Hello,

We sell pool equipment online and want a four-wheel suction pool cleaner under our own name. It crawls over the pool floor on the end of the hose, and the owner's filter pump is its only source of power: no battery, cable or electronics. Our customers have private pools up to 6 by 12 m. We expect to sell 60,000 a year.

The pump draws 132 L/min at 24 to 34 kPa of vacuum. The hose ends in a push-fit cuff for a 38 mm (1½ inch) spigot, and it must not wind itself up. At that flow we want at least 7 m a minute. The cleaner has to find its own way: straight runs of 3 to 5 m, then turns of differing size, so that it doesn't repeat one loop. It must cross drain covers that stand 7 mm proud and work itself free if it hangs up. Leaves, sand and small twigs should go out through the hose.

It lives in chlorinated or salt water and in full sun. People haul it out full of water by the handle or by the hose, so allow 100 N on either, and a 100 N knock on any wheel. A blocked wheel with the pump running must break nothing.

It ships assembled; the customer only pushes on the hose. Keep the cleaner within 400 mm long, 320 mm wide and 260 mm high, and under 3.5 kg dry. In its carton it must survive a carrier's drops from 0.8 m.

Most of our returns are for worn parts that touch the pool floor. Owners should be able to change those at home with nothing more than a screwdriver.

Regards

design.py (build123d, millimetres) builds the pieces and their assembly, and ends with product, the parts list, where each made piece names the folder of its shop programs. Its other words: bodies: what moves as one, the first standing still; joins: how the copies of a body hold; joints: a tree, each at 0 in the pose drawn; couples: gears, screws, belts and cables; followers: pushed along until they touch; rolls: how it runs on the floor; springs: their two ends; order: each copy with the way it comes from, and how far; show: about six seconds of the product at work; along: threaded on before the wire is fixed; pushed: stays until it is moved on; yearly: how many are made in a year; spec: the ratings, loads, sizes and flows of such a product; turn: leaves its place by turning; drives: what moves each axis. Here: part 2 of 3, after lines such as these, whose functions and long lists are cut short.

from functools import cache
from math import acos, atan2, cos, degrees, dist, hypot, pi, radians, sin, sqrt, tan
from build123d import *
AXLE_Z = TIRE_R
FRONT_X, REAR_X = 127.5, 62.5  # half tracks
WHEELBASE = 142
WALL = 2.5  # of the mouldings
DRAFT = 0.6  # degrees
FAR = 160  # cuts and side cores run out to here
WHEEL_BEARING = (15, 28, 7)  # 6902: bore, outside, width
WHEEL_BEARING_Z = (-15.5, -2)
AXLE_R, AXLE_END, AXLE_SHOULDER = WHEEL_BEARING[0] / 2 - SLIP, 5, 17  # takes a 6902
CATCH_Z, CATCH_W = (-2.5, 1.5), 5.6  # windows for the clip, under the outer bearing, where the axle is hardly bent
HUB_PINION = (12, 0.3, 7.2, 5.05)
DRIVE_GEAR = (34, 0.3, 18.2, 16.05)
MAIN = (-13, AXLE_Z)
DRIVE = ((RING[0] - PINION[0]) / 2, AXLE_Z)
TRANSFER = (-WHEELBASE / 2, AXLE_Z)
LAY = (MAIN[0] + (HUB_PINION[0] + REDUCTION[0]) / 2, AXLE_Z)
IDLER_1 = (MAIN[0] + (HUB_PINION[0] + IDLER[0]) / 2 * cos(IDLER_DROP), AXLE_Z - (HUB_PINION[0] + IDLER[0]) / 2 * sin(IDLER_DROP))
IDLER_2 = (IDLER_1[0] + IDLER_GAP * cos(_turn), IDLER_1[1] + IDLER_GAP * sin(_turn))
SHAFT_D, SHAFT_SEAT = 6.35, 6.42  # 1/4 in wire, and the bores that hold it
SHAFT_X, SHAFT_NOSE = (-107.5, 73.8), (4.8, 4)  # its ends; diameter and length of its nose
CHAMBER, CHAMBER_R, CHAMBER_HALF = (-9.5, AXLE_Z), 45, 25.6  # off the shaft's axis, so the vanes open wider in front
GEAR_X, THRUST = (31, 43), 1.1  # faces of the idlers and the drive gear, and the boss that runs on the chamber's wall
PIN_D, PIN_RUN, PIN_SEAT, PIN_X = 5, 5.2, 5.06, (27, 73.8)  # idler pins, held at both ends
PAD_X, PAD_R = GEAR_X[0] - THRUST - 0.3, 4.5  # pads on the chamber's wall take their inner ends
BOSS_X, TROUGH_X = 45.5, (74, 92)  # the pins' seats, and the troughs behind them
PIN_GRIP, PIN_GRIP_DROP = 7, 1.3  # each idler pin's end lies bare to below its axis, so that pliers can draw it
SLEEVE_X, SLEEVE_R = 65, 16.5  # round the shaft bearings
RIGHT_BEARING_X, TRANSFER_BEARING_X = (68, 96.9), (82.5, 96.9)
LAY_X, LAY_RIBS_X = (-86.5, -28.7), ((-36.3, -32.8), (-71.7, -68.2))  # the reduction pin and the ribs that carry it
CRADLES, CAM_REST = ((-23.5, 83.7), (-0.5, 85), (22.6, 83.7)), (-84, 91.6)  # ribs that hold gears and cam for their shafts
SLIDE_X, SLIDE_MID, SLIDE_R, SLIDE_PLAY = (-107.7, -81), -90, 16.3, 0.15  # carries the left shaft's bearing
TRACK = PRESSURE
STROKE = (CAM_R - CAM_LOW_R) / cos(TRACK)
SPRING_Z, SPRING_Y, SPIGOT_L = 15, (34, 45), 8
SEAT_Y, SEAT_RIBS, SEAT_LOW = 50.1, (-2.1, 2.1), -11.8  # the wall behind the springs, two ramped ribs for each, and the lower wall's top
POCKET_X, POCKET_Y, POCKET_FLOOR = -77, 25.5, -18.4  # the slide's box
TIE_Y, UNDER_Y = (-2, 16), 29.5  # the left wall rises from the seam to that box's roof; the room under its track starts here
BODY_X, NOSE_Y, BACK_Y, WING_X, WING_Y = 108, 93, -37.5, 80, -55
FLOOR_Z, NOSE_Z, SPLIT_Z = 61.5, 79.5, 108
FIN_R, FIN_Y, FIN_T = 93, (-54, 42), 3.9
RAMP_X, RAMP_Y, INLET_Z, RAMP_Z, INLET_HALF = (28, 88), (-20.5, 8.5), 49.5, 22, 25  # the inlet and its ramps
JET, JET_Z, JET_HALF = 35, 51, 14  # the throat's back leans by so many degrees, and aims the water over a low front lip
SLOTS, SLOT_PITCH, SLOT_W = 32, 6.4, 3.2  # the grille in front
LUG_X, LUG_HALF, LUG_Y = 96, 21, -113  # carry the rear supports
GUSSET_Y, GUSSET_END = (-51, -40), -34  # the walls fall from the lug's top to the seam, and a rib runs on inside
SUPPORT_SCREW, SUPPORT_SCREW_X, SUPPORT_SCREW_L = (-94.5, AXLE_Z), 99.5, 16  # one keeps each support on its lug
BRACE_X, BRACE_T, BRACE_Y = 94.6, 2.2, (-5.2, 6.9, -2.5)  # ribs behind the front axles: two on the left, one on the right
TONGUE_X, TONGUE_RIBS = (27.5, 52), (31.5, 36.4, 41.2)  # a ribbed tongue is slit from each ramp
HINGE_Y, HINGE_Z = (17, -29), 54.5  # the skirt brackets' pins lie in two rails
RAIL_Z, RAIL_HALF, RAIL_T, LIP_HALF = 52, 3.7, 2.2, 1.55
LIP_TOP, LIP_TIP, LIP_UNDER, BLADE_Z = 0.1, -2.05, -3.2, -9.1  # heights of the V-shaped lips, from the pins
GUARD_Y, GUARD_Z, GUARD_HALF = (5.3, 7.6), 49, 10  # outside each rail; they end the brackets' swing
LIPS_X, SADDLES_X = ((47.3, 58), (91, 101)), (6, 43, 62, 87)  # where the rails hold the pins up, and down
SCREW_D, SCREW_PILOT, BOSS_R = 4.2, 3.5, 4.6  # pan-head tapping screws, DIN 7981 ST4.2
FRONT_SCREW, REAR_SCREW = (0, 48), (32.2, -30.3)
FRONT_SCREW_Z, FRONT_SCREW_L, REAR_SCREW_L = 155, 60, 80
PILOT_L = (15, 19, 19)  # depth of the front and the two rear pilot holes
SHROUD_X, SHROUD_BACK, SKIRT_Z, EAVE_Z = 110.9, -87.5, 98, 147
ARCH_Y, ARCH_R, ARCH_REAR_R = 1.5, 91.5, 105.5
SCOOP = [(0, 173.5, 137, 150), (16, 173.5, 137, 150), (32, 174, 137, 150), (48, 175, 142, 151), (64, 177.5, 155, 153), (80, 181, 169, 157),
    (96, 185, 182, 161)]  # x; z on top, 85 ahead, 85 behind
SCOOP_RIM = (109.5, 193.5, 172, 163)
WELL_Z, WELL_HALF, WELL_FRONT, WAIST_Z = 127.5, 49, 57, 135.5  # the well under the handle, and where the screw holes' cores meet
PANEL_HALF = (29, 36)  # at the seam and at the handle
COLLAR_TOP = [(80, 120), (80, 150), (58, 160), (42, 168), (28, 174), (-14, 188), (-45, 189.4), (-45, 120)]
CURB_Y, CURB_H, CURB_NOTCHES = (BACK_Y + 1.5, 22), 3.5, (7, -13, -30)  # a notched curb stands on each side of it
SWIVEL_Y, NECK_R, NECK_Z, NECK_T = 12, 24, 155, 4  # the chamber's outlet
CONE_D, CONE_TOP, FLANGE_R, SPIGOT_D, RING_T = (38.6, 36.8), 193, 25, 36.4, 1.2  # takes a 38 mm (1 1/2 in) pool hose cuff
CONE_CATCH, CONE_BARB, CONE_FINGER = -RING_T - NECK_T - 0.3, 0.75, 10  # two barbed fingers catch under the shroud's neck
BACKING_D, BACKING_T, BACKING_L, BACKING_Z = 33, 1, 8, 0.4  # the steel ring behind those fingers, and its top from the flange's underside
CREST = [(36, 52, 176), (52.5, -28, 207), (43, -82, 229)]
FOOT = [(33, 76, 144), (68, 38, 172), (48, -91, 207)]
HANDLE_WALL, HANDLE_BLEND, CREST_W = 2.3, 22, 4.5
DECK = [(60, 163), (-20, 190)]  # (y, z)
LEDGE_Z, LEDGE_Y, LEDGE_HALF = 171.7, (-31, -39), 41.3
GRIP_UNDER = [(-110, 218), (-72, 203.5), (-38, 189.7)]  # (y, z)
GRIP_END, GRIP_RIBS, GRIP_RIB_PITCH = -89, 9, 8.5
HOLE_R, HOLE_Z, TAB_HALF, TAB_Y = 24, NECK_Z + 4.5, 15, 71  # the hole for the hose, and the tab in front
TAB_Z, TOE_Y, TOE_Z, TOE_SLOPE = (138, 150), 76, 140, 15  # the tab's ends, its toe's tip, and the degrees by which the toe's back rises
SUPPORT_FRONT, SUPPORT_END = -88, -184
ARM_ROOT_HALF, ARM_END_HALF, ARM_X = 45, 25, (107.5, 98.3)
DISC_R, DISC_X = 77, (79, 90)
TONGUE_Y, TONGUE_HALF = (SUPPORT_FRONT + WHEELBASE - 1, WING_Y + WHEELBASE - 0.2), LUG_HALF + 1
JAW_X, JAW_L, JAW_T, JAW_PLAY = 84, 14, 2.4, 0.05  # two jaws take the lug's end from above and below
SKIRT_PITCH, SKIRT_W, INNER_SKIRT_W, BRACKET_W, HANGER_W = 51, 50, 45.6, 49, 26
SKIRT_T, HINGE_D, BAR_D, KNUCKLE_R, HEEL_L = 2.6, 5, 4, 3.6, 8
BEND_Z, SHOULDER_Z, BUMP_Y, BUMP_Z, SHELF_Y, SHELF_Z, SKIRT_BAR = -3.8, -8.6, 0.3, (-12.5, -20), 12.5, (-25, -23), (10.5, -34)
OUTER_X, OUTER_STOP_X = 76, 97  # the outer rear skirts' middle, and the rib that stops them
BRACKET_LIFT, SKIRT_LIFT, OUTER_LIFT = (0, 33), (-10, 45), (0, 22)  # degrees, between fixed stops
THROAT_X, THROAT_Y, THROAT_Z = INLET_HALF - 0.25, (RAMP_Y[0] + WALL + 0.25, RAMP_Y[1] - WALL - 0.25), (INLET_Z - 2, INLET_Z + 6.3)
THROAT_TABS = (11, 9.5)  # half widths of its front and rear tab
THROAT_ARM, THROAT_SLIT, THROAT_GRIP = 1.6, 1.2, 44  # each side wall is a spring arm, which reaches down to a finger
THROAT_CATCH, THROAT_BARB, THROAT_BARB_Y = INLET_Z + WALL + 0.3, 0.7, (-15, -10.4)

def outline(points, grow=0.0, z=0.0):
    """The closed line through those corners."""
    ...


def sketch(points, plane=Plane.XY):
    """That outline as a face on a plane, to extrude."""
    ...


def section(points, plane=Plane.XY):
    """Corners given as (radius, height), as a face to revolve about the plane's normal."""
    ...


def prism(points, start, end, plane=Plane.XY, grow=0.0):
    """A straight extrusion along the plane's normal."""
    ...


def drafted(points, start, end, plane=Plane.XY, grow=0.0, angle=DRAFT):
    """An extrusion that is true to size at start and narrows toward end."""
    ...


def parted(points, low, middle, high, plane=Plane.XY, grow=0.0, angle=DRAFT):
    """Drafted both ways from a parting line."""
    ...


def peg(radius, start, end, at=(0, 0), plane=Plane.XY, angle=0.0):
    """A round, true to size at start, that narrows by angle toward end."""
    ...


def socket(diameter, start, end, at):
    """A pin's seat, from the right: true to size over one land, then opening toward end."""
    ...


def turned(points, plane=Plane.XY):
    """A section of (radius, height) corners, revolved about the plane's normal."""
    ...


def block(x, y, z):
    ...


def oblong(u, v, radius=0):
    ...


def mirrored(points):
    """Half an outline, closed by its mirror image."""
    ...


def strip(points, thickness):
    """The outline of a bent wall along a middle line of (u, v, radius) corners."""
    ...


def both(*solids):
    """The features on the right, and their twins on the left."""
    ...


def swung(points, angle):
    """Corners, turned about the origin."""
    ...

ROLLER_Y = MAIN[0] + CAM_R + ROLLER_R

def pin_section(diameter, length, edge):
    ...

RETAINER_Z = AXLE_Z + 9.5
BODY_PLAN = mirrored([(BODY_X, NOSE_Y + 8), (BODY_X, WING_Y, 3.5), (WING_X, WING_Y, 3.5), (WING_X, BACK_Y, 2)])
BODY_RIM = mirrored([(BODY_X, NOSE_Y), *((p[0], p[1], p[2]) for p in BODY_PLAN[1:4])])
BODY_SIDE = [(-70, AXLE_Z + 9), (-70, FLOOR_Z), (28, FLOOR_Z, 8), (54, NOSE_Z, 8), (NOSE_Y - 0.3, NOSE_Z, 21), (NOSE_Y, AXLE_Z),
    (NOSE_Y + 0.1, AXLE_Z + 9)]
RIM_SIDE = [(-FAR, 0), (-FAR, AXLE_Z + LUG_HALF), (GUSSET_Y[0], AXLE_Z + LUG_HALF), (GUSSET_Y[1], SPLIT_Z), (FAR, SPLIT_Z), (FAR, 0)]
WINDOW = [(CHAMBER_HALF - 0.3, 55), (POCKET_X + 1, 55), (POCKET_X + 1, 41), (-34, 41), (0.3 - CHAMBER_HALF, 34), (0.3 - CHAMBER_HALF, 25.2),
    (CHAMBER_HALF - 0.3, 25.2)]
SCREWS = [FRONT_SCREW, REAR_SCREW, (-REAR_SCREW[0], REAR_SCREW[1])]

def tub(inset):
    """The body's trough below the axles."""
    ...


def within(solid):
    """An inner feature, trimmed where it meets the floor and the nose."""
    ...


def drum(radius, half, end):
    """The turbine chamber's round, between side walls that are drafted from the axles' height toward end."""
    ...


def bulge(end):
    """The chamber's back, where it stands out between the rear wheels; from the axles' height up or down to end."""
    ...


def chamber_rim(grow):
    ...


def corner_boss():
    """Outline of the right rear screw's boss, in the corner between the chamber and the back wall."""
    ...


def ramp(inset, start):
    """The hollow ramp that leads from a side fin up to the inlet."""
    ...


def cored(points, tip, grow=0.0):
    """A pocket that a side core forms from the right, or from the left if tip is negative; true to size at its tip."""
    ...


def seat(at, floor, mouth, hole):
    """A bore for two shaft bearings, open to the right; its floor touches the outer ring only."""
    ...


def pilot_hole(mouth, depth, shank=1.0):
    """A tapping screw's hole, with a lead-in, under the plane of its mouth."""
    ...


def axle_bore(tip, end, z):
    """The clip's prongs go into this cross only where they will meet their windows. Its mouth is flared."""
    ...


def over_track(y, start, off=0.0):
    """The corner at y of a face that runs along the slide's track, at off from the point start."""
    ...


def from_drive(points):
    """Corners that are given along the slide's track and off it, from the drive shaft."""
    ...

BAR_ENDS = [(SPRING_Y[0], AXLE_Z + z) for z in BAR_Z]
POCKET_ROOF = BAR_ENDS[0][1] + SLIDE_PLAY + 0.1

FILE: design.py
def slide_pocket():
    """Four sloping faces guide the slide's housing and the ends of its crossbar. Ramped ribs squeeze the springs as it goes in."""
    top, aft, guide, tip = AXLE_Z, POCKET_Y - 0.5, SLIDE_R + SLIDE_PLAY, POCKET_X - WALL
    shelf, floor = over_track(SPRING_Y[0] + 1, BAR_ENDS[1], -SLIDE_PLAY), top + POCKET_FLOOR
    pocket = [over_track(aft, BAR_ENDS[0], SLIDE_PLAY), over_track(SPRING_Y[0] + 0.25, BAR_ENDS[0], SLIDE_PLAY), (SEAT_Y, POCKET_ROOF),
        over_track(SEAT_Y, DRIVE, guide), *from_drive([(guide + 0.1, guide, SLIDE_R), (guide + 0.1, -guide, SLIDE_R)]),
        (DRIVE[0] + (POCKET_FLOOR + guide / cos(TRACK)) / tan(TRACK), floor), (SEAT_Y + WALL, floor), (SEAT_Y + WALL, top + SEAT_LOW),
        (SEAT_Y, top + SEAT_LOW), (SEAT_Y, shelf[1]), shelf, over_track(aft, shelf), (aft, top - 7), (ROLLER_Y - 9.5, top - 7),
        (ROLLER_Y - 9.5, top + 8), (aft, top + 8)]
    ramp = [(tip + 1, SPRING_Y[1] - 0.05), (SLIDE_MID - 5, SPRING_Y[1] + 0.1), (-BODY_X, SEAT_Y + 0.5), (-BODY_X, SEAT_Y + 1), (tip + 1, SEAT_Y + 1)]
    ribs = [prism(ramp, 0, FAR) & drafted(oblong((0, FAR), (z - 0.85, z + 0.85)), tip + 1, -BODY_X, Plane.YZ)
        for z in (top + way * SPRING_Z + off for way in (-1, 1) for off in SEAT_RIBS)]
    # The room under the lower track is shut behind, so that track, floor and wall form a tube that carries the box
    under = [over_track(UNDER_Y, shelf, -2.8), (shelf[0] + 0.5, shelf[1] - 2.8), (SEAT_Y - 6.7, shelf[1] - 2.8), (SEAT_Y - 6.7, shelf[1] - 4.1),
        (UNDER_Y, FLOOR_Z + 4.9)]
    hole = prism(from_drive(oblong((-STROKE - 7, 7), (-7, 7), 6.9)), tip - 1, POCKET_X + 0.5, Plane.YZ)
    return [cored(pocket, tip, -0.1) - ribs, cored(under, tip), hole]


@cache
def side_cores():
    """What the right and the left side core form in the lower body."""
    top, low = AXLE_Z, IDLER_1[1]
    lug = cored(oblong((LUG_Y + WALL - 0.2, WING_Y - 1.5), (top - LUG_HALF + WALL, top + LUG_HALF - WALL), 3), WING_X + WALL) - peg(SLEEVE_R + 1,
        WING_X, FAR, TRANSFER, Plane.YZ, DRAFT)
    lug -= [drafted(oblong((TRANSFER[0], 0), (top - 9.5, top + 9.5)), WING_X, FAR, Plane.YZ),
        peg(BOSS_R, WING_X, FAR, SUPPORT_SCREW, Plane.YZ, DRAFT),
        drafted(oblong((-FAR, TRANSFER[0]), (top - 1.2, top + 1.2)), WING_X, LUG_X + 17, Plane.YZ)]
    pilot = pilot_hole(Plane((LUG_X, *SUPPORT_SCREW), z_dir=(1, 0, 0)), SUPPORT_SCREW_L - SUPPORT_SCREW_X + LUG_X + 1, BODY_X + 4 - LUG_X)
    shared = [ramp(WALL, INLET_HALF - 1), axle_bore(FRONT_X + AXLE_END, BODY_X + 1, top), seat(TRANSFER, TRANSFER_BEARING_X[0], BODY_X, 8),
        *lug.solids(), pilot]
    # Right: the room under the gear shelf, the pins' bores and the drive shaft's sleeve
    shelf = [(RAMP_Y[0] + 3.5, FLOOR_Z - 2), (MAIN[0] - 3.3, top - 6.2, 1.5), (MAIN[0] + 3.3, top - 6.2, 1.5), (MAIN[0] + 3.8, low - 3.4),
        (1, low - 3.4), (3, low - 5.6), (IDLER_1[0] + 2.4, low - 5.6, 1.5), (IDLER_1[0] + 2.6, FLOOR_Z + WALL + 0.7),
        (RAMP_Y[1] - 4, FLOOR_Z + WALL + 0.7), (RAMP_Y[1] - 4, FLOOR_Z - 2)]
    right = [cored(shelf, BOSS_X + WALL), cored([(IDLER_2[0] - 2.2, FLOOR_Z + 9), (IDLER_2[0] + 2.2, FLOOR_Z + 12),
        (IDLER_2[0] + 2.1, IDLER_2[1] - 5.4), (IDLER_2[0] - 2.1, IDLER_2[1] - 5.4)], BOSS_X + WALL)]
    right += [socket(bore, BOSS_X - 0.5, BODY_X + 4, at) for at, bore in ((MAIN, SHAFT_SEAT), (IDLER_1, PIN_SEAT), (IDLER_2, PIN_SEAT))]
    right += [peg(PIN_SEAT / 2, PIN_X[0] - 0.2, BOSS_X, at, Plane.YZ) for at in (IDLER_1, IDLER_2)]
    crescent = cored(oblong((DRIVE[0] - SLEEVE_R + 2, NOSE_Y), (NOSE_Z, top - 1.5)), BODY_X - 5.5) & drafted(BODY_SIDE, BODY_X + 4, BODY_X - 6,
        Plane.YZ, -2, 1)
    right += [seat(DRIVE, RIGHT_BEARING_X[0], BODY_X, 7), crescent - peg(SLEEVE_R, BODY_X - 6, FAR, DRIVE, Plane.YZ, 1)]
    # Left: the slide's pocket, and the holes for main shaft and reduction pin
    left = [*slide_pocket(), peg(SHAFT_NOSE[0] / 2 + 0.03, SHAFT_X[0] + SHAFT_NOSE[1] + 0.5, -BODY_X - 4, MAIN, Plane.YZ),
        peg(SHAFT_SEAT / 2, LAY_RIBS_X[0][1] + 0.5, -BODY_X - 4, LAY, Plane.YZ)]
    return shared + right, [s.mirror(Plane.YZ) for s in shared] + left


@cache
def under_cores():
    """What the lower half of the mould forms inside the body's walls."""
    cuts = [parted(WINDOW, FLOOR_Z - 1, AXLE_Z, SPLIT_Z + 3, grow=-0.43, angle=-DRAFT) - peg(CHAMBER_R + WALL, -FAR, FAR, CHAMBER,
        Plane.YZ) - drafted(oblong((-FAR, FAR), (0, CHAMBER[0] + CHAMBER_R + WALL)), AXLE_Z, FAR)]
    cuts += [drafted(oblong((-INLET_HALF, INLET_HALF), (RAMP_Y[0] + WALL, RAMP_Y[1] - WALL)), INLET_Z - 1, FLOOR_Z)]
    under = AXLE_Z + POCKET_FLOOR - 2
    pocket_wall = prism([(0, under), (DRIVE[0] + 19, under, 19), (DRIVE[0] + 19, FAR), (0, FAR)], -FAR, 0, Plane.YZ)
    # Grille: slots, which are blind grooves under the sleeve and the slide's pocket
    for k in range(SLOTS):
        x = (k - (SLOTS - 1) / 2) * SLOT_PITCH
        blind = not POCKET_X + 2 < x < SLEEVE_X - 2
        slot = drafted(oblong((x - SLOT_W / 2, x + SLOT_W / 2), (58 if blind else DRIVE[0] - 1, NOSE_Y + 2)), NOSE_Z - 1, AXLE_Z - 3)
        cuts.append(slot - (peg(SLEEVE_R, 0, FAR, DRIVE, Plane.YZ) if x > 0 else pocket_wall) if blind else slot)
    # The rear screw bosses are cored from below
    cuts += [peg(2.65, FLOOR_Z - 1, SPLIT_Z - PILOT_L[1] - 2, at, angle=DRAFT) for at in SCREWS[1:]]
    return cuts


def on_rail(points, k):
    """Corners that are given outward and up from the pins in the front (0) or the rear rail (1)."""
    return [(HINGE_Y[k] + (1, -1)[k] * p[0], HINGE_Z + p[1], *p[2:]) for p in points]


def along_rail(points, k, x):
    """Such a section over the length x, with draft on its ends."""
    plan, level = oblong(x, (-FAR, FAR)), HINGE_Z + LIP_TOP
    return prism(on_rail(points, k), 0, FAR, Plane.YZ) & (drafted(plan, level, 0) + drafted(plan, level, FAR, angle=-DRAFT))


def leaning(z, off=0.0):
    """The point at that height on a bracket's plate, off its middle; from its pin."""
    slope = SKIRT_BAR[0] / (BEND_Z - SKIRT_BAR[1])
    return (BEND_Z - z) * slope + off * hypot(1, slope), z


def rail(k):
    """The right half of a rail's fittings. The brackets' pins go up into it at the middle, and slide outward on to its lips."""
    wall, floor, stop = RAIL_HALF + 0.5, FLOOR_Z + 1 - HINGE_Z, BUMP_Y - 0.05
    lip = [(wall, LIP_TOP), (RAIL_HALF, LIP_TOP), (LIP_HALF, LIP_TIP)]
    # Under the inner lip hangs a blade, which stops the bracket that suction or a step would fold over the throat
    blade = [*((-y, z) for y, z in lip), (-LIP_HALF, BEND_Z - 0.3), (stop, BLADE_Z), (stop - 0.05, BUMP_Z[0]), (-1.8, BUMP_Z[0]), (-1.9, BLADE_Z),
        (-wall, LIP_UNDER)]
    rib = [(-9.5, floor), (-wall, floor), (-wall, LIP_TIP), (-LIP_HALF - 0.5, BEND_Z), (-1, BLADE_Z), (-1, BUMP_Z[0] + 0.2), (-9.5, BUMP_Z[0] + 0.2)]
    fittings = [along_rail(shape, k, x) for x in LIPS_X for shape in (blade, [*lip, (LIP_HALF, LIP_UNDER), (wall, LIP_UNDER)])]
    fittings += [along_rail(rib, k, (x - 0.9, x + 0.9)) for start, end in LIPS_X for x in (start + 1.5, end - 1.5)]
    saddle = oblong((-wall, wall), (0.3, floor))
    fittings += [along_rail(saddle, k, (x - 0.8, x + 0.8)) - peg(HINGE_D / 2 + 0.2, 0, FAR, (HINGE_Y[k], HINGE_Z), Plane.YZ) for x in SADDLES_X]
    end_stop = oblong((LIPS_X[1][1] + 0.2, BODY_X - 3), (HINGE_Y[k] - 1.1, HINGE_Y[k] + 1.1))
    return [*fittings, drafted(end_stop, FLOOR_Z + 1, RAIL_Z)]


def lip_windows():
    """Windows in the floor through which the lips of the skirt rails are moulded."""
    return both(*(drafted(oblong(x, (y - RAIL_HALF, y + RAIL_HALF)), HINGE_Z + LIP_TOP, FLOOR_Z + WALL + 0.5, angle=-DRAFT) for x in LIPS_X
        for y in HINGE_Y))


def clip_windows(x, y):
    return parted(oblong(x, (y - CATCH_W / 2 - 0.1, y + CATCH_W / 2 + 0.1)), AXLE_Z - 9, AXLE_Z, AXLE_Z + 9, angle=-DRAFT)


def jet_way(grow):
    """The inlet's front edge is bevelled, to let the jet pass on to the vanes in front of the shaft."""
    y, z, rise = RAMP_Y[1] - WALL - 0.5, JET_Z + 0.7, 12
    side = prism([(y, z), (y + rise * tan(radians(JET - 3)), z + rise), (y, z + rise)], -FAR, FAR, Plane.YZ, grow)
    return side & drafted(oblong((-JET_HALF - 1, JET_HALF + 1), (-FAR, FAR)), z - 3, FAR, grow=grow, angle=-DRAFT)


def tongue_slits():
    """They leave a fixed bridge at each end of the inlet, over which the throat's barbs catch."""
    y, high = (RAMP_Y[0] + 5.5, RAMP_Y[1] - 5.5), INLET_Z + WALL + 0.5
    slits = [*(oblong(TONGUE_X, (at - 0.75, at + 0.75)) for at in y), oblong((TONGUE_X[0], TONGUE_X[0] + 1.5), y)]
    return both(*(drafted(slit, 30, high) for slit in slits))


def make_lower_body():
    top, side, roof = AXLE_Z, CHAMBER_HALF + WALL, POCKET_ROOF + WALL
    with BuildPart() as part:
        # Trough, with the chamber bulging from its back and its floor; its left wall bridges the slide's opening, and ties its box to the axle
        tie = [(TIE_Y[0], top), (TIE_Y[0], SPLIT_Z), (TIE_Y[1], roof), (SPRING_Y[0], roof), (SPRING_Y[0] + 0.4, top)]
        rim = prism(RIM_SIDE, -FAR, FAR, Plane.YZ) + prism(tie, -FAR, 0, Plane.YZ)
        add([tub(0), drafted(BODY_RIM, top, top + LUG_HALF + 1) & rim])
        add([tub(WALL), drafted(BODY_RIM, top, top + LUG_HALF + 1, grow=-WALL, angle=-DRAFT)], mode=Mode.SUBTRACT)
        add([drum(CHAMBER_R + WALL, side, INLET_Z), drafted(chamber_rim(WALL), top, SPLIT_Z) & block((-FAR, FAR), (BACK_Y + 1, FAR), (0, FAR))])
        add([bulge(20) - block((-FAR, FAR), (-FAR, FAR), (0, FLOOR_Z + 0.5)), bulge(FAR)
            & block((-FAR, FAR), (-FAR, 0), (0, SPLIT_Z)), drafted(chamber_rim(WALL / 2 - 0.1), SPLIT_Z, SPLIT_Z + 2, angle=2)])
        add(within(drafted(oblong((-side, side), (BACK_Y + 1, CHAMBER[0] + CHAMBER_R + WALL)), top, FLOOR_Z, angle=-DRAFT)))
        # Walls round the window in the floor
        add(within(drafted(WINDOW, FLOOR_Z, SPLIT_Z, grow=WALL)))
        # Side fins, ramps and skirt rails
        fin = drafted(BODY_PLAN, top, 5) & drafted(oblong((BODY_X - 0.3 - FIN_T, FAR), FIN_Y), FLOOR_Z + 12, 5) & peg(FIN_R, 0, FAR,
            (0, top), Plane.YZ)
        add(both(fin - tub(1)))
        add(both(ramp(0, 0)))
        for x in TONGUE_RIBS:
            z, y = INLET_Z - (x - RAMP_X[0]) * (INLET_Z - RAMP_Z) / (RAMP_X[1] - RAMP_X[0]), sum(RAMP_Y) / 2
            add(both(drafted(oblong((x - 0.5, x + 0.5), (y - 4.5, y + 4.5)), z + 1, z - 0.7, angle=3)))
        # The wall behind the inlet's bevel
        near, far = RAMP_Y[1] - 0.5, HINGE_Y[0] - RAIL_HALF - 1
        add(prism([(near, JET_Z), (near + 1.7, JET_Z + 2.8), (far, JET_Z + 2.8), (far, FLOOR_Z), (near, FLOOR_Z)], -FAR, FAR, Plane.YZ)
            & drafted(oblong((-JET_HALF - 3.5, JET_HALF + 3.5), (-FAR, FAR)), FLOOR_Z + 1, INLET_Z))
        # Two lugs leave room for the throat's narrow tab only, so that it can't go in back to front
        add(both(drafted(oblong((THROAT_TABS[1] + 0.3, THROAT_TABS[1] + 2.8), (RAMP_Y[0] + 0.3, RAMP_Y[0] + WALL - 0.1)), INLET_Z + 0.5,
            INLET_Z - 2)))
        for k, (y, way) in enumerate(zip(HINGE_Y, (1, -1))):
            add([drafted(oblong((2 - BODY_X, BODY_X - 2), sorted((y + out * RAIL_HALF, y + out * (RAIL_HALF + RAIL_T)))), RAIL_Z, FLOOR_Z + 1.5,
                angle=-DRAFT) for out in (-1, 1)])
            add(both(*rail(k)))
            # Guards outside each rail, at the middle and where two brackets meet, each with two ribs
            near, far = (y + way * out for out in GUARD_Y)
            for x in (-SKIRT_PITCH, 0, SKIRT_PITCH):
                add(drafted(oblong((x - GUARD_HALF, x + GUARD_HALF), sorted((near, far))), FLOOR_Z + 1, GUARD_Z))
                add([drafted(oblong((x + at - 0.8, x + at + 0.8), sorted((near, far + way * 0.4))), FLOOR_Z + 1, RAIL_Z + 2) for at in (-8.5, 8.5)])
        # A rib under each wing stops the outer rear skirt short of the tire
        face, floor = swung([leaning(z, SKIRT_T / 2) for z in (-14, -19)], radians(OUTER_LIFT[1])), FLOOR_Z + 1 - HINGE_Z
        stop = [(GUARD_Y[0], floor), (GUARD_Y[0], RAIL_Z - HINGE_Z), *face, (face[1][0] + 2, face[1][1]), (22, floor)]
        add(both(along_rail(stop, 1, (OUTER_STOP_X - 1.2, OUTER_STOP_X + 1.2))))
        # Lugs for the transfer shafts and rear supports, and the front axles
        add(both(parted(oblong((WING_X + 0.3, LUG_X), (LUG_Y, WING_Y + 1.5)), top - LUG_HALF, top, top + LUG_HALF),
            peg(SLEEVE_R + 0.3, WING_X + 1, BODY_X - 0.1, TRANSFER, Plane.YZ, DRAFT)))
        add(both(drafted(oblong((BRACE_X, BRACE_X + 2), (WING_Y + 1.8, GUSSET_END)), top + LUG_HALF + 1, FLOOR_Z + 1, angle=-DRAFT) & rim))
        shoulder = FRONT_X + WHEEL_BEARING_Z[0]
        axle = turned([(0, BODY_X - 1), (AXLE_SHOULDER / 2, BODY_X - 1), (AXLE_SHOULDER / 2, shoulder), (AXLE_R, shoulder),
            (AXLE_R, FRONT_X + AXLE_END - 0.6), (WHEEL_BEARING[0] / 2 - 0.6, FRONT_X + AXLE_END), (0, FRONT_X + AXLE_END)],
            Plane((0, 0, top), (0, 1, 0), (1, 0, 0)))
        add(both(axle - clip_windows([FRONT_X + z for z in CATCH_Z], 0)))
        add(both(drafted(oblong((BODY_X - WALL, BODY_X), (-9.5, 8.5)), top, top + 11)))
        # Braces behind the axles
        brace = lambda y: oblong((BRACE_X, BODY_X - 1.5), (y - BRACE_T / 2, y + BRACE_T / 2))
        left = [brace(BRACE_Y[0]), brace(BRACE_Y[1]), oblong((BRACE_X, BRACE_X + BRACE_T), BRACE_Y[:2])]
        add([drafted(rib, top + 9, FLOOR_Z + 1, grow=-0.2, angle=-DRAFT).mirror(Plane.YZ) for rib in left])
        add(drafted(brace(BRACE_Y[2]), top + 9, IDLER_1[1] - 2, angle=-DRAFT))
        # Right side: gear shelf with a tube for each pin, and the drive shaft's sleeve
        low = IDLER_1[1]
        shelf = [(RAMP_Y[0] + 0.7, FLOOR_Z), (MAIN[0] - 5.8, top + 5.8, 5.6), (MAIN[0] + 5.8, top + 5.8, 5.6), (MAIN[0] + 6.3, low - 0.5, 1.5),
            (IDLER_1[0] - 5.2, low - 0.5, 1.5), (IDLER_1[0] - 5.1, low + 5.1, 4), (IDLER_1[0] + 5.1, low + 5.1, 4.9), (IDLER_1[0] + 5.7, FLOOR_Z)]
        boss = [(IDLER_2[0] - 5.5, FLOOR_Z), (IDLER_2[0] - 5.1, IDLER_2[1] + 5.1, 4.9), (IDLER_2[0] + 5.1, IDLER_2[1] + 5.1, 4.9),
            (IDLER_2[0] + 5.5, FLOOR_Z)]
        sleeve = [(DRIVE[0] - SLEEVE_R - 0.65, FLOOR_Z), (DRIVE[0] - SLEEVE_R, top + SLEEVE_R, 16.2), (DRIVE[0] + SLEEVE_R, top + SLEEVE_R, 16.2),
            (DRIVE[0] + SLEEVE_R + 0.2, top), (NOSE_Y, top), (NOSE_Y, FLOOR_Z)]
        for shape, start in ((shelf, BOSS_X), (boss, BOSS_X), (sleeve, SLEEVE_X)):
            add(within(prism(shape, 0, FAR, Plane.YZ) & drafted(oblong((start, BODY_X - 0.6), (-FAR, FAR)), top, FLOOR_Z,
                angle=-DRAFT) + drafted(oblong((start, BODY_X - 0.6), (-FAR, FAR)), top, FAR)) & block((0, BODY_X - 0.5), (-FAR, FAR), (0, FAR)))
        add([drafted(oblong(TROUGH_X, (y - 6.2, y + 6.2)), z, top + 9, angle=-DRAFT) for y, z in (MAIN, IDLER_1, IDLER_2)], mode=Mode.SUBTRACT)
        add([drafted(oblong((PIN_X[1] - PIN_GRIP, TROUGH_X[0]), (y - 6.2, y + 6.2)), z - PIN_GRIP_DROP, top + 9, angle=-DRAFT)
            for y, z in (IDLER_1, IDLER_2)], mode=Mode.SUBTRACT)
        add([within(drafted(oblong((CHAMBER_HALF + 1.5, PAD_X), (y - PAD_R, y + PAD_R)), z + PAD_R, FLOOR_Z, angle=-DRAFT))
            for y, z in (IDLER_1, IDLER_2)])
        # Room for the drive gear to pass the second idler
        low, far = top - DRIVE_GEAR[2] - 0.3, NOSE_Y - 1.55
        add(prism([(DRIVE[0], low), (far, low, DRIVE_GEAR[2]), (far + 0.25, SPLIT_Z + 1), (DRIVE[0], SPLIT_Z + 1)], 0, FAR, Plane.YZ)
            & drafted(oblong((GEAR_X[0] - 1, GEAR_X[1] + 1), (0, FAR)), low - 1, FAR, angle=-DRAFT), mode=Mode.SUBTRACT)
        # Left side: box for the slide, ribs for the reduction pin, cradles, pad for the main shaft
        outer = SLIDE_R + 2.5
        box = [(POCKET_Y + 1, FLOOR_Z), over_track(POCKET_Y + 1.6, (SPRING_Y[0], roof)), (SPRING_Y[0], roof), (SEAT_Y + WALL, roof, 1.5),
            over_track(SEAT_Y + WALL + 0.15, DRIVE, outer), (*over_track(DRIVE[0] + outer, DRIVE, outer), outer - 0.1), (DRIVE[0] + outer, FLOOR_Z)]
        box = prism(box, -FAR, 0, Plane.YZ) + block((-FAR, 0), (DRIVE[0], NOSE_Y), (FLOOR_Z, top + 5))
        plan = oblong((0.5 - BODY_X, POCKET_X), (-FAR, FAR))
        add(within(box & (drafted(plan, top, FLOOR_Z, angle=-DRAFT) + drafted(plan, top, FAR))) & block((0.6 - BODY_X, 0), (-FAR, FAR), (0, FAR)))
        add([within(drafted(oblong(x, (LAY[0] - 6.3, 40)), top + 6, FLOOR_Z, angle=-DRAFT)) for x in LAY_RIBS_X])
        add([drafted(oblong((LAY_RIBS_X[1][1] - 1, LAY_RIBS_X[0][0] + 1), (y - 0.8, y + 0.8)), z, FLOOR_Z + 1, angle=-DRAFT) for y, z in CRADLES])
        add(drafted(oblong((CAM_REST[0] - 0.8, CAM_REST[0] + 0.8), (MAIN[0] - 6, MAIN[0] + 6)), CAM_REST[1], FLOOR_Z + 1, angle=-DRAFT))
        add(within(drafted(oblong((1.5 - BODY_X, SHAFT_X[0] + SHAFT_NOSE[1] - 0.1), (MAIN[0] - 5.5, BRACE_Y[0])), SPLIT_Z, FLOOR_Z, angle=-DRAFT)))
        add(both(within(drafted(corner_boss(), SPLIT_Z, FLOOR_Z, angle=-DRAFT))))
        # The chamber, with notches for the hub's necks
        add([drum(CHAMBER_R, CHAMBER_HALF, INLET_Z), drafted(chamber_rim(0), top, SPLIT_Z + 3, angle=-DRAFT)], mode=Mode.SUBTRACT)
        flute = oblong((CHAMBER_HALF - 2, CHAMBER_HALF + 1.4), (BACK_Y + 1.7, REAR_SCREW[1] - 0.5), 1)
        add(both(drafted(flute, SPLIT_Z + 3, SPLIT_Z - PILOT_L[1] - 5)), mode=Mode.SUBTRACT)  # thins the wall beside each rear boss
        notch = HUB_PINION[2] + 0.5
        extrude(sketch([(MAIN[0] - notch, top - notch, notch - 0.1), (MAIN[0] + notch, top - notch, notch - 0.1), (MAIN[0] + notch + 0.25, top + 12),
            (MAIN[0] - notch - 0.25, top + 12)], Plane.YZ), side + 1, both=True, mode=Mode.SUBTRACT)
        add(under_cores(), mode=Mode.SUBTRACT)
        add(jet_way(0), mode=Mode.SUBTRACT)
        add(lip_windows(), mode=Mode.SUBTRACT)
        for cores in side_cores():
            add(cores, mode=Mode.SUBTRACT)
        add(tongue_slits(), mode=Mode.SUBTRACT)
        # Front screw boss, on ribs across the window
        x, y = FRONT_SCREW
        add([peg(BOSS_R, top, end, FRONT_SCREW, angle=DRAFT) for end in (top - 12, SPLIT_Z)])
        add([parted(rib, top - 12, top, SPLIT_Z - 1) for rib in (oblong((x - 10, x - 8), (37, 56)), oblong((x + 8, x + 10), (37, 56)),
            oblong((x - 9, x + 9), (y - 1, y + 1)))])
        add([pilot_hole(Plane((*at, SPLIT_Z)), depth) for at, depth in zip(SCREWS, PILOT_L)], mode=Mode.SUBTRACT)
        # Notch through which the upper spring is seen and freed
        add(peg(4, POCKET_ROOF - 0.5, roof + 1, (1.5 - BODY_X, SPRING_Y[1] - 2.5)), mode=Mode.SUBTRACT)
    return part.part


# ---------------------------------------------------------------- shroud, swivel and handle


def scoop_section(x, top, ahead, behind, inset):
    """A section of the hollow that runs over the shroud's back."""
    line = []
    for y in range(-110, 111, 22):
        bend = (top - (ahead if y > 0 else behind)) / 85**2
        line.append(Vector(x, y, top - bend * y * y - inset * 1.1 * hypot(1, 2 * bend * y)))
    return Wire([Edge.make_spline(line, parameters=list(range(len(line)))),
        *Wire.make_polygon([line[-1], (x, 110, 60), (x, -110, 60), line[0]], close=False).edges()])


@cache
def skin(inset):
    """The shroud's back: an arch over the front axle, scooped out between two raised rims."""
    crown, front, rear = AXLE_Z + ARCH_R - inset, ARCH_R - inset, ARCH_REAR_R - inset
    arc = lambda radius, angle: (0, ARCH_Y + radius * cos(radians(angle)), crown - radius + radius * sin(radians(angle)))
    arch = Wire([Edge.make_three_point_arc(arc(front, 0), arc(front, 45), arc(front, 90)),
        Edge.make_three_point_arc(arc(rear, 90), arc(rear, 135), arc(rear, 180)),
        *Wire.make_polygon([arc(rear, 180), (0, ARCH_Y - rear, 80), (0, ARCH_Y + front, 80), arc(front, 0)], close=False).edges()])
    rows = [(-row[0], *row[1:]) for row in SCOOP[:0:-1]] + SCOOP
    middle = Solid.make_loft([scoop_section(*row, inset) for row in rows])
    rim = Solid.make_loft([scoop_section(*row, inset) for row in (SCOOP[-1], SCOOP_RIM, (SHROUD_X + 2, *(z + 2 for z in SCOOP_RIM[1:])))], ruled=True)
    return Solid.extrude(Face(arch).translate((-FAR, 0, 0)), (2 * FAR, 0, 0)) & middle.fuse(*both(rim))


def facet(a, b, c):
    """The plane through three corners of the handle, facing up."""
    normal = (Vector(b) - Vector(a)).cross(Vector(c) - Vector(a)).normalized()
    return Plane(a, z_dir=normal if normal.Z > 0 else -normal)


def twin(point):
    return (-point[0], *point[1:])


CREST_PLANE = Plane((0, *CREST[0][1:]), (1, 0, 0), facet(CREST[0], twin(CREST[0]), CREST[2]).z_dir)

@cache
def hull(inset):
    """The handle's outside: eight facets with broad blends."""
    sides = [(CREST[0], FOOT[0], FOOT[1]), (CREST[0], CREST[1], FOOT[1]), (CREST[1], FOOT[1], CREST[2])]
    facets = [*sides, *(tuple(map(twin, s)) for s in sides), (CREST[0], twin(CREST[0]), FOOT[0]), (CREST[2], twin(CREST[2]), FOOT[2])]
    core = block((-FAR, FAR), (-FAR, FAR), (118, 260))
    for corners_of in facets:
        core = core.split(facet(*corners_of).offset(-HANDLE_BLEND), Keep.BOTTOM)
    return core.offset_3d(None, HANDLE_BLEND - inset).solids()[0].split(CREST_PLANE.offset(-inset), Keep.BOTTOM)


def bay(grow):
    """The room between the shroud's wings, in which the rear wheels run."""
    plan = mirrored([(WING_X - 0.2, BACK_Y, 7), (WING_X - 0.2, -60, 30), (WING_X + 13, -100), (WING_X + 13, -FAR)])
    return drafted(plan, 95, 200, grow=grow - 0.1, angle=-DRAFT)


def well(grow):
    plan = mirrored([(23, WELL_FRONT, 10), (WELL_HALF - 0.6, 29, 14), (WELL_HALF - 0.6, BACK_Y + 3.5, 2)])
    return drafted(plan, WELL_Z - grow, 200, grow=grow, angle=-DRAFT)


@cache
def shroud_body(inset):
    sides = drafted(oblong((-SHROUD_X, SHROUD_X), (SHROUD_BACK - 0.4 - 3 * inset, FAR)), SKIRT_Z - bool(inset), 200, grow=-inset)
    collar = hull(HANDLE_WALL + 0.6 + inset) & prism(COLLAR_TOP, -FAR, FAR, Plane.YZ, -inset)
    return ((skin(inset) & sides) + collar) - bay(inset)


@cache
def upper_chamber(grow):
    """The chamber's upper half, and the neck of its outlet."""
    radius, front, half = CHAMBER_R + grow, CHAMBER[0] + CHAMBER_R + grow, CHAMBER_HALF + grow
    hood = peg(radius, -FAR, FAR, CHAMBER, Plane.YZ) + prism([(CHAMBER[0], SKIRT_Z), (front + 1, SKIRT_Z),
        (front + 1, AXLE_Z + radius - 0.3, 8 + grow), (CHAMBER[0], AXLE_Z + radius - 0.05)], -FAR, FAR, Plane.YZ)
    walls = oblong((-half, half), (-70, front))
    if grow > WALL / 2:  # outside: the mould parts at the well's floor
        hood &= parted(walls, SPLIT_Z, WELL_Z - 1, FAR, grow=0.2)
    else:
        hood &= drafted(walls, SPLIT_Z - 1, FAR)
    return hood + peg(NECK_R - WALL + grow + 0.3, 135, NECK_Z - NECK_T * (1 - grow / WALL), (0, SWIVEL_Y), angle=1)


def shroud_trims():
    """Openings along the shroud's lower edge: for the body, the lugs, the rear arms, the axles and the pinions."""
    inside = SHROUD_X - WALL - 0.1
    trims = [block((-inside, inside), (-FAR, FAR), (0, SPLIT_Z))]
    lug = [(GUSSET_Y[1] + 2, 0), (GUSSET_Y[1] + 0.6, SPLIT_Z), (GUSSET_Y[0] - 1, AXLE_Z + LUG_HALF + 2), (SHROUD_BACK + 9, AXLE_Z + LUG_HALF + 2.5),
        (SHROUD_BACK + 8.5, EAVE_Z), (-FAR, EAVE_Z), (-FAR, 0)]
    trims += [prism(lug, *x, Plane.YZ) for x in ((WING_X - 4, inside - 0.4), (0.4 - inside, 4 - WING_X))]
    notches = [[(-45, 90), (-41, 152, 30), (18, 152, 28), (20, 90)],
        [(TRANSFER[0] - 8, 90), (TRANSFER[0] - 7.7, AXLE_Z + 7.7, 7.5), (TRANSFER[0] + 7.7, AXLE_Z + 7.7, 7.5), (TRANSFER[0] + 8, 90)]]
    trims += both(*(prism(n, inside - 1.5, FAR, Plane.YZ) for n in notches))
    trims += [prism([(DRIVE[0] - back - 0.3, 90), (DRIVE[0] - back, AXLE_Z + 7.7, 7.5), (DRIVE[0] + 7.7, AXLE_Z + 7.7, 7.5), (DRIVE[0] + 8, 90)],
        way * (inside - 1.5), way * FAR, Plane.YZ) for way, back in ((1, 7.7), (-1, 12))]
    return trims


def ledge(grow):
    """Section of the handle's screw ledge, seen from behind."""
    return prism(mirrored([(LEDGE_HALF - 0.3, LEDGE_Z, 5.5), (LEDGE_HALF, 187), (LEDGE_HALF + 8, 210), (LEDGE_HALF + 8.5, 250)]), -FAR, FAR,
        Plane.XZ, grow)


def tab(points):
    """An outline of (y, z) corners, across the tapered width of the handle's tab."""
    return prism(points, -FAR, FAR, Plane.YZ) & prism(mirrored([(TAB_HALF - 1, TAB_Z[0]), (TAB_HALF, TAB_Z[1])]), -FAR, FAR, Plane.XZ)


def toe(y, above=0.0):
    """A corner on the back of the tab's toe."""
    return y, TOE_Z + (TOE_Y - y) * tan(radians(TOE_SLOPE)) + above


def shroud_windows():
    """Drains in the well's floor, and the slot for the handle's tab."""
    drains = both(*(prism(oblong(x, y, 2.4), WELL_Z - WALL - 0.5, WELL_Z + 0.5)
        for x, y in (((14, 27), (42.5, 47.5)), ((38, 43), (6, 24)), ((38, 43), (-20, -2)))))
    return [*drains, drafted(oblong((-TAB_HALF - 0.3, TAB_HALF + 0.3), (TAB_Y - 3, TAB_Y + 2.7)), 139, 152, angle=-DRAFT)]


def make_shroud():
    with BuildPart() as part:
        add(shroud_body(0))
        add(well(0), mode=Mode.SUBTRACT)
        add(shroud_body(WALL) - well(WALL), mode=Mode.SUBTRACT)
        # A shallow panel down the back
        add(bay(0.4) & prism(mirrored([(PANEL_HALF[0], SPLIT_Z - 1), (PANEL_HALF[1], LEDGE_Z)]), -FAR, FAR, Plane.XZ), mode=Mode.SUBTRACT)
        add([upper_chamber(WALL) - block((-FAR, FAR), (-FAR, BACK_Y + 1.2), (0, FAR)), bulge(FAR)])
        curb = drafted(oblong((WELL_HALF + 0.3, WELL_HALF + 2.2), CURB_Y), 170, 200) & prism(COLLAR_TOP, -FAR, FAR, Plane.YZ, CURB_H)
        add(both(*(curb - [drafted(oblong((0, FAR), (y - 2, y + 2)), 169, 200, angle=-DRAFT) for y in CURB_NOTCHES]).solids()))
        # Bead along the front edge; its flat face takes the gate
        extrude(sketch([(ARCH_Y + ARCH_R - 2, SPLIT_Z), (ARCH_Y + ARCH_R + 1.6, SPLIT_Z), (ARCH_Y + ARCH_R + 1.55, SPLIT_Z + 3.1, 0.6),
            (ARCH_Y + ARCH_R - 2, SPLIT_Z + 3.4)], Plane.YZ), SHROUD_X - WALL - 0.2, both=True)
        # Screw bosses, ribs along the middle of the well, and the rib that keeps the shaft retainer down
        add([peg(BOSS_R + 0.5, WELL_Z - 1, end, FRONT_SCREW, angle=0.8) for end in (SPLIT_Z, FRONT_SCREW_Z)])
        add(both(parted(corner_boss(), SPLIT_Z, WELL_Z - 1, LEDGE_Z - HANDLE_WALL, grow=0.25)))
        add([drafted(oblong((-1.1, 1.1), y), WELL_Z - 1, high)
            for y, high in (((BACK_Y + 2, SWIVEL_Y - NECK_R + 1), NECK_Z - 4), ((SWIVEL_Y + NECK_R - 1.5, WELL_FRONT + 1.5), FRONT_SCREW_Z - 5))])
        add(drafted(oblong((sum(TROUGH_X) / 2 - 0.6, sum(TROUGH_X) / 2 + 0.6), (MAIN[0], IDLER_2[0] - 8)), RETAINER_Z + 0.1, 190,
            angle=-DRAFT) & skin(1))
        add(upper_chamber(0), mode=Mode.SUBTRACT)
        add(peg(SPIGOT_D / 2 + 0.15, NECK_Z - NECK_T - 1, NECK_Z + 1, (0, SWIVEL_Y)), mode=Mode.SUBTRACT)
        # Rebate for the body's tongue, and arches over the hub's necks
        add(drafted(chamber_rim(WALL / 2 + 0.05), SPLIT_Z - 1, SPLIT_Z + 2.2), mode=Mode.SUBTRACT)
        add(peg(HUB_PINION[2] + 0.5, -CHAMBER_HALF - 4, CHAMBER_HALF + 4, MAIN, Plane.YZ), mode=Mode.SUBTRACT)
        add(shroud_trims(), mode=Mode.SUBTRACT)
        # A land under the skin, for the toe of the handle's tab
        add(tab([toe(TAB_Y + 2, 0.3), toe(TOE_Y + 3, 0.3), toe(TAB_Y + 2, 4)]))
        add(shroud_windows(), mode=Mode.SUBTRACT)
        add(ledge(HANDLE_WALL + 0.25) & block((-FAR, FAR), (-45, BACK_Y + 3.8), (LEDGE_Z - HANDLE_WALL, 200)), mode=Mode.SUBTRACT)
        for at in SCREWS:
            add([peg(SCREW_D / 2 + 0.2, WAIST_Z, end, at, angle=-DRAFT) for end in (SPLIT_Z - 1, LEDGE_Z)], mode=Mode.SUBTRACT)
    return part.part


def make_swivel_cone():
    """Its origin is on the underside of its flange."""
    spigot, catch, height = SPIGOT_D / 2, CONE_CATCH, CONE_TOP - NECK_Z - RING_T
    end, half = catch - 3.3, CONE_FINGER / 2
    seat, low = BACKING_D / 2 + 0.05, BACKING_Z - BACKING_L - 0.1
    barb = [(spigot - 0.5, end), (spigot - 0.2, end), (spigot + CONE_BARB, catch - 0.5), (spigot + CONE_BARB, catch), (spigot - 0.5, catch)]
    # The lip under the backing ring slopes both ways, so that the fingers also spring off the mould's core
    lip = [(seat + 0.3, end), (seat, end), (seat - 0.35, low - 0.6), (seat - 0.35, low - 0.35), (seat + 0.3, low + 0.3)]
    with BuildPart() as part:
        revolve(section([(seat, end), (spigot - 0.2, end), (spigot, catch), (spigot, 0), (FLANGE_R, 0), (FLANGE_R - 0.1, 2.3, 1),
            (CONE_D[0] / 2, 2.3, 1), (CONE_D[1] / 2, height, 1), (CONE_D[1] / 2 - 2.6, height, 0.6),
            (spigot - 2, BACKING_Z + 0.1), (seat, BACKING_Z + 0.1)]), Axis.Z)
        # Two barbs, each on a finger between two slits, with the lip inside
        add((turned(barb) & block((-FAR, FAR), (-half - 0.5, half + 0.5), (-FAR, 0))).solids())
        add((turned(lip) & block((-FAR, FAR), (-half - 0.5, half + 0.5), (-FAR, 0))).solids())
        add([drafted(oblong((-FAR, FAR), sorted((way * half, way * (half + 1.5)))), 0, end - 1, angle=-DRAFT) for way in (-1, 1)], mode=Mode.SUBTRACT)
    return part.part


def make_swivel_ring():
    with BuildPart() as part:
        with BuildSketch():
            Circle(NECK_R + 0.4)
            Circle(SPIGOT_D / 2 + 0.7, mode=Mode.SUBTRACT)
        extrude(amount=RING_T)
    return part.part


def make_backing_ring():
    """It keeps the swivel's barbed fingers from springing inward."""
    with BuildPart() as part:
        with BuildSketch():
            Circle(BACKING_D / 2)
            Circle(BACKING_D / 2 - BACKING_T, mode=Mode.SUBTRACT)
        extrude(amount=BACKING_L)
    return part.part


def deck_z(y):
    return DECK[0][1] + (y - DECK[0][0]) * (DECK[1][1] - DECK[0][1]) / (DECK[1][0] - DECK[0][0])


@cache
def recess(grow):
    """The room inside the handle's crest: deck, screw ledge and finger opening."""
    slope = CREST_PLANE.y_dir.Y
    ring = mirrored([(x, (y - CREST[0][1]) / slope, r) for (x, y, _), r in zip(CREST, (15, 40, 22))])
    walls = Solid.make_loft([outline(ring, grow - CREST_W - less).transform_shape(CREST_PLANE.reverse_transform).translate((0, 0, -drop))
        for less, drop in ((-0.4, -3), (5, 48))], ruled=True)
    deck = prism([(FAR, deck_z(FAR)), (DECK[1][0], DECK[1][1], 2 if not grow else 0), (LEDGE_Y[0], LEDGE_Z - 4), (-FAR, LEDGE_Z - 4), (-FAR, 260),
        (FAR, 260)], -FAR, FAR, Plane.YZ, grow)
    floor = ledge(grow) + prism([(FAR, deck_z(FAR) - 5), (DECK[1][0] + 1, DECK[1][1] - 5), (DECK[1][0] + 1, 255), (FAR, 255)], -FAR, FAR, Plane.YZ,
        grow) + block((-FAR, FAR), (-FAR, LEDGE_Y[1] - 0.01), (150, 255))
    return walls & deck & floor


def under_grip():
    """What is left open behind the shroud, under the grip and its two arms."""
    return prism([(-FAR, GRIP_UNDER[0][1]), GRIP_UNDER[0], (*GRIP_UNDER[1], 60), (LEDGE_Y[1], GRIP_UNDER[2][1]), (LEDGE_Y[1] + 1.5, 60), (-FAR, 60)],
        -FAR, FAR, Plane.YZ)


def handle_seat():
    """The shroud as the handle's skirt sits on it."""
    step = prism([(LEDGE_Y[1] - 1, GRIP_UNDER[2][1]), (GRIP_UNDER[2][0] + 1, GRIP_UNDER[2][1]), (GRIP_UNDER[2][0] + 8, 165),
        (GRIP_UNDER[2][0] + 8, 60), (LEDGE_Y[1] - 1, 60)], -FAR, FAR, Plane.YZ)
    return [skin(0).translate((0, 0, 0.05)), step]


def make_handle():
    hole = (0, SWIVEL_Y)
    with BuildPart() as part:
        # Skirt and crest
        add(hull(0))
        add(hull(HANDLE_WALL), mode=Mode.SUBTRACT)
        add(handle_seat(), mode=Mode.SUBTRACT)
        # Ribs inside the grip
        add([hull(1) & drafted(oblong((x - 0.6, x + 0.6), (-FAR, -70)), 200, 240, angle=-DRAFT)
            for x in ((k - (GRIP_RIBS - 1) / 2) * GRIP_RIB_PITCH for k in range(GRIP_RIBS))])
        # Deck and ledge, with a pad round each screw
        add(recess(HANDLE_WALL) & hull(1))
        add([peg(7.6, LEDGE_Z + 11, LEDGE_Z - HANDLE_WALL, at, angle=1) & ledge(HANDLE_WALL) for at in SCREWS[1:]])
        add(recess(0), mode=Mode.SUBTRACT)
        add(under_grip(), mode=Mode.SUBTRACT)
        # The tab that goes into the shroud
        add(tab([(TAB_Y + 0.2, TAB_Z[0]), (TOE_Y, TAB_Z[0]), (TOE_Y, TAB_Z[1]), (TAB_Y, TAB_Z[1])]) & hull(0.2))
        # Blunt edges in front and behind
        extrude(sketch([(TAB_Y + 2.6, 130), (TAB_Y + 1.3, 240), (GRIP_END + 1, 240), (GRIP_END - 1.75, 130)], Plane.YZ), FAR, both=True,
            mode=Mode.INTERSECT)
        add([peg(5, LEDGE_Z, 195, at, angle=-1) for at in SCREWS[1:]] + [peg(SCREW_D / 2 + 0.2, 160, 180, at) for at in SCREWS[1:]],
            mode=Mode.SUBTRACT)
        # Collar round the swivel, and two drain slots
        collar = peg(HOLE_R + 3.1, 192, HOLE_Z, hole, angle=1.5)
        add(collar & prism([(FAR, deck_z(FAR) + 1.3), (-FAR, deck_z(-FAR) + 1.3), (-FAR, 100), (FAR, 100)], -FAR, FAR, Plane.YZ))
        add(peg(HOLE_R, NECK_Z, 200, hole, angle=-1.5), mode=Mode.SUBTRACT)
        add([prism(oblong((-3, 3), (y - 1, y + 1), 0.9), deck_z(y) - 4, deck_z(y) + 1) for y in (SWIVEL_Y - HOLE_R - 5, SWIVEL_Y + HOLE_R + 5)],
            mode=Mode.SUBTRACT)
        # Seat for the maker's badge, and the tab's toe, which hooks under the shroud and keeps the front down
        front = Plane((0, *((a + b) / 2 for a, b in zip(CREST[0][1:], FOOT[0][1:]))), (-1, 0, 0), facet(CREST[0], twin(CREST[0]), FOOT[0]).z_dir)
        add(drafted(oblong((-12, 12), (-12, 12), 2), 0.2, -0.5, front, angle=62), mode=Mode.SUBTRACT)
        add(tab([(TAB_Y + 1, TAB_Z[0]), (TOE_Y - 0.1, TAB_Z[0], 1), toe(TOE_Y), toe(TAB_Y + 1)]))
    return part.part


# ---------------------------------------------------------------- rear support


@cache
def support_body(inset):
    """Disc and arm of a right-hand support, about the rear axle."""
    front, end = SUPPORT_FRONT + WHEELBASE, SUPPORT_END + WHEELBASE
    rim = DISC_X[0] - bool(inset)
    disc = turned([(0, rim), (DISC_R - inset, rim), (DISC_R - inset - 0.2, DISC_X[0] + 2.8 - inset * 0.98, 0 if inset else 1.5),
        (16, DISC_X[1] - inset, 100), (0, DISC_X[1] - inset)], Plane.YZ)
    side = [(front + 9, ARM_ROOT_HALF + 2), (end, ARM_END_HALF + 1, 7), (end, -ARM_END_HALF - 1, 7), (front + 9, -ARM_ROOT_HALF - 2)]
    plan = [(0, FAR), (ARM_X[0], FAR), (ARM_X[0] - 0.2, 15, 350), (ARM_X[1] - 0.5, end - 3), (0, end - 3)]
    arm = drafted(side, DISC_X[0] + 1.5 - inset, ARM_X[0] + 1, Plane.YZ, -inset, 3) & prism(plan, -FAR, FAR, grow=-inset)
    if not inset:
        outside = [edge for edge in arm.edges() if edge.bounding_box().min.X > ARM_X[1] - 3 and edge.center().Y < front + 8.5]
        upright = lambda edge: edge.bounding_box().size.Z > (40 if edge.center().Y > end + 3 else 2 * ARM_END_HALF)
        arm = arm.fillet(2.4, [edge for edge in outside if not upright(edge)])
    return (disc + arm) & drafted(oblong((-FAR, front + 0.2), (-FAR, FAR)), DISC_X[0] - 2, FAR, Plane.YZ, float(inset == WALL))


def make_rear_support():
    """Its origin lies on the rear axle at the cleaner's middle; turned over, it fits the left side."""
    eye, front = (TRANSFER[0] + WHEELBASE, 0), SUPPORT_FRONT + WHEELBASE
    tip, shoulder = REAR_X - AXLE_END, REAR_X - WHEEL_BEARING_Z[0]
    tongue, screw, lug_end = oblong(TONGUE_Y, (-TONGUE_HALF, TONGUE_HALF)), (SUPPORT_SCREW[0] + WHEELBASE, 0), LUG_Y + WHEELBASE
    with BuildPart() as part:
        add(support_body(0))
        add(support_body(WALL), mode=Mode.SUBTRACT)
        # Tongue, with an eye for the sleeve on the body's lug, and two ribs that bear on the lug
        add(drafted(tongue, LUG_X, ARM_X[0] - 0.1, Plane.YZ))
        add([drafted(oblong((front - 28, front), (way * (TONGUE_HALF - 2.2), way * (TONGUE_HALF - 0.2))), ARM_X[0], LUG_X - 0.2, Plane.YZ)
            & support_body(1) for way in (-1, 1)])
        add(peg(SLEEVE_R + 2.3, ARM_X[0], LUG_X, eye, Plane.YZ, DRAFT) & support_body(1))
        add([*(drafted(oblong((front - 4, TONGUE_Y[1]), (-TONGUE_HALF, TONGUE_HALF)), LUG_X - 0.5, ARM_X[0] - WALL, Plane.YZ,
            -2.2) - peg(SLEEVE_R + 2.3,
            ARM_X[0], LUG_X - 1, eye, Plane.YZ, DRAFT)).solids()], mode=Mode.SUBTRACT)
        add(peg(SLEEVE_R + 0.15 + JAW_PLAY, LUG_X - 0.5, ARM_X[0] + 1, eye, Plane.YZ, DRAFT), mode=Mode.SUBTRACT)
        add(drafted(oblong((eye[0], FAR), (-10.5, 10.5)), LUG_X - 0.5, FAR, Plane.YZ), mode=Mode.SUBTRACT)
        # Jaws on a bulkhead hold the lug's end, so that the wheel's load doesn't reach the screw
        jaw = LUG_HALF + JAW_PLAY - (ARM_X[0] - LUG_X) * tan(radians(DRAFT))
        walls = [oblong((lug_end - JAW_T, lug_end - 0.2), (-40, 40)),
            *(oblong((lug_end - 1, lug_end + JAW_L), sorted((way * jaw, way * (jaw + JAW_T)))) for way in (-1, 1))]
        add([drafted(wall, ARM_X[0], JAW_X, Plane.YZ) & support_body(1) for wall in walls])
        add(drafted(oblong((lug_end, lug_end + JAW_L + 1), (-LUG_HALF, LUG_HALF)), JAW_X + 1.5, JAW_X - 0.1, Plane.YZ, angle=-30), mode=Mode.SUBTRACT)
        # Axle, on ribs
        radius = AXLE_R
        add(turned([(0, tip), (radius - 0.6, tip), (radius, tip + 0.6), (radius, shoulder), (AXLE_SHOULDER / 2, shoulder),
            (AXLE_SHOULDER / 2 + 0.3, ARM_X[0]), (0, ARM_X[0])], Plane.YZ) & (support_body(0) + block((0, DISC_X[1]), (-20, 20), (-20, 20))))
        ribs = [oblong((-1, 1), (-40, 40)), oblong((-50, lug_end - 1), (-1, 1))]
        add([drafted(rib, ARM_X[0], DISC_X[0] + 5, Plane.YZ) & support_body(1) for rib in ribs])
        # Counterbored boss for the screw, on a low rib
        add([drafted(oblong((lug_end - 2, screw[0]), (-0.95, 0.95)), ARM_X[0], LUG_X, Plane.YZ) & support_body(1),
            peg(6.4, ARM_X[0], LUG_X, screw, Plane.YZ, DRAFT) & support_body(1)])
        add([peg(4.3, SUPPORT_SCREW_X, FAR, screw, Plane.YZ, -DRAFT), peg(SCREW_D / 2 + 0.2, LUG_X - 1, FAR, screw, Plane.YZ)], mode=Mode.SUBTRACT)
        add(axle_bore(tip, ARM_X[0] - 6, 0), mode=Mode.SUBTRACT)
        add(clip_windows([REAR_X - z for z in CATCH_Z[::-1]], 0).translate((0, 0, -AXLE_Z)), mode=Mode.SUBTRACT)
    return part.part


# ---------------------------------------------------------------- throat and skirts


def mouth(lean=0.0, less=0.0):
    return mirrored([(17 - 4 * less, RAMP_Y[1] - WALL - 2 - less, 2), (12 - 4 * less, RAMP_Y[0] + WALL + 2 + lean, 9)])


def nozzle(grow):
    """The throat's D-shaped mouth, whose back leans forward to aim the water at the vanes."""
    low, high = THROAT_Z[0] - 0.1, THROAT_Z[1] + 0.1
    return Solid.make_loft([outline(mouth(), grow, low), outline(mouth((high - low) * tan(radians(JET)), 0.25), grow, high)], ruled=True)


def low_lip():
    return drafted(oblong((-JET_HALF, JET_HALF), (RAMP_Y[1] - WALL - 4, FAR)), JET_Z, FAR, angle=-DRAFT)


def throat_pockets():
    """Beside the mouth, open from below."""
    low, room = THROAT_Z[0] - 0.1, oblong((11, THROAT_X - THROAT_ARM - THROAT_SLIT + 0.05), (THROAT_Y[0] + 3, THROAT_Y[1] - 1.8))
    return both(drafted(room, low, low + 3.3) - drafted(mouth(), low - 0.1, low + 4, grow=1.7, angle=-DRAFT))


def make_throat():
    (low, high), arm, catch = THROAT_Z, THROAT_X - THROAT_ARM, THROAT_CATCH
    frame = oblong((-THROAT_X, THROAT_X), THROAT_Y)
    with BuildPart() as part:
        add(drafted(frame, low, high))
        add((drafted(frame, high + 0.05, low + 5, grow=-1.8) - nozzle(1.7)).solids(), mode=Mode.SUBTRACT)
        add([nozzle(0), low_lip(), *throat_pockets()], mode=Mode.SUBTRACT)
        # Each side wall is a spring arm from the front corner, with a grip and a barb; a pinch frees both
        add(both(drafted(oblong((arm - THROAT_SLIT, arm), (-FAR, THROAT_Y[1] - 1.7)), low, high + 1, angle=-DRAFT)), mode=Mode.SUBTRACT)
        add(both(drafted(oblong((arm, THROAT_X), (THROAT_Y[0], sum(THROAT_Y) / 2 + 4)), low, THROAT_GRIP)))
        tip = INLET_HALF + THROAT_BARB
        barb = [(THROAT_X - 0.5, catch), (tip, catch), (tip, catch + 0.4), (THROAT_X - 0.5, catch + 3)]
        add(both(prism(barb, *(-y for y in THROAT_BARB_Y[::-1]), Plane.XZ)))
        # Two tabs carry the inner brackets' pins, and keep them from sliding back; the front one is wider, which keys the throat
        for half, start, y, way in zip(THROAT_TABS, THROAT_Y[::-1], HINGE_Y, (1, -1)):
            end = y + way * 0.15
            add(drafted(oblong((-half, half), sorted((start - way, end))), low, INLET_Z))
            add([drafted(oblong((x - 0.8, x + 0.8), sorted((y - way * 3, end))), low, top)
                for x, top in ((0, HINGE_Z + 0.5), *((x, HINGE_Z - HINGE_D / 2 - 0.1) for x in (-SADDLES_X[0], SADDLES_X[0])))])
    return part.part


def hanger(line, width):
    """A plate that hangs by a neck from its pin, which lies along x; the inlet is toward -y."""
    half, neck = width / 2, HANGER_W / 2
    proud = leaning(BUMP_Z[0])[0] - BUMP_Y
    bump = [(BUMP_Y, SHOULDER_Z), (BUMP_Y, BUMP_Z[0]), (leaning(BUMP_Z[1])[0] - proud, BUMP_Z[1]), leaning(BUMP_Z[1] - 1), leaning(SHOULDER_Z)]
    with BuildPart() as part:
        extrude(sketch(strip([(0, -1), (0, BEND_Z, 4), *line], SKIRT_T), Plane.YZ), half, both=True)
        add(both(block((neck, FAR), (-FAR, FAR), (SHOULDER_Z, FAR))), mode=Mode.SUBTRACT)
        # A bump under each shoulder meets the rail's blade
        add(both(prism(bump, neck, half, Plane.YZ)))
        revolve(section([(r, z - half) for r, z in pin_section(HINGE_D, width, 0.3)], Plane.YZ), Axis.X)
    return part.part


def make_skirt_bracket():
    """A link between two hinges: about its pin, with the bar for its skirt at the lower end."""
    half, window, (low, high) = BRACKET_W / 2, HANGER_W / 2 + 0.2, SHELF_Z
    with BuildPart() as part:
        add(hanger([SKIRT_BAR], BRACKET_W))
        add(block((-window, window), (-FAR, FAR), (-FAR, SKIRT_BAR[1] + KNUCKLE_R + 0.6)), mode=Mode.SUBTRACT)
        add(peg(BAR_D / 2, -half, half, SKIRT_BAR, Plane.YZ))
        # A ledge across its back, on two ribs
        extrude(sketch([leaning(high), (SHELF_Y, high - 0.1), (SHELF_Y, low + 0.1), leaning(low)], Plane.YZ), half, both=True)
        add(both(prism([leaning(low + 1), (SHELF_Y - 0.3, low + 1), (SHELF_Y - 0.3, low - 1), leaning(low - 6)], window, window + 1.8, Plane.YZ)))
    return part.part
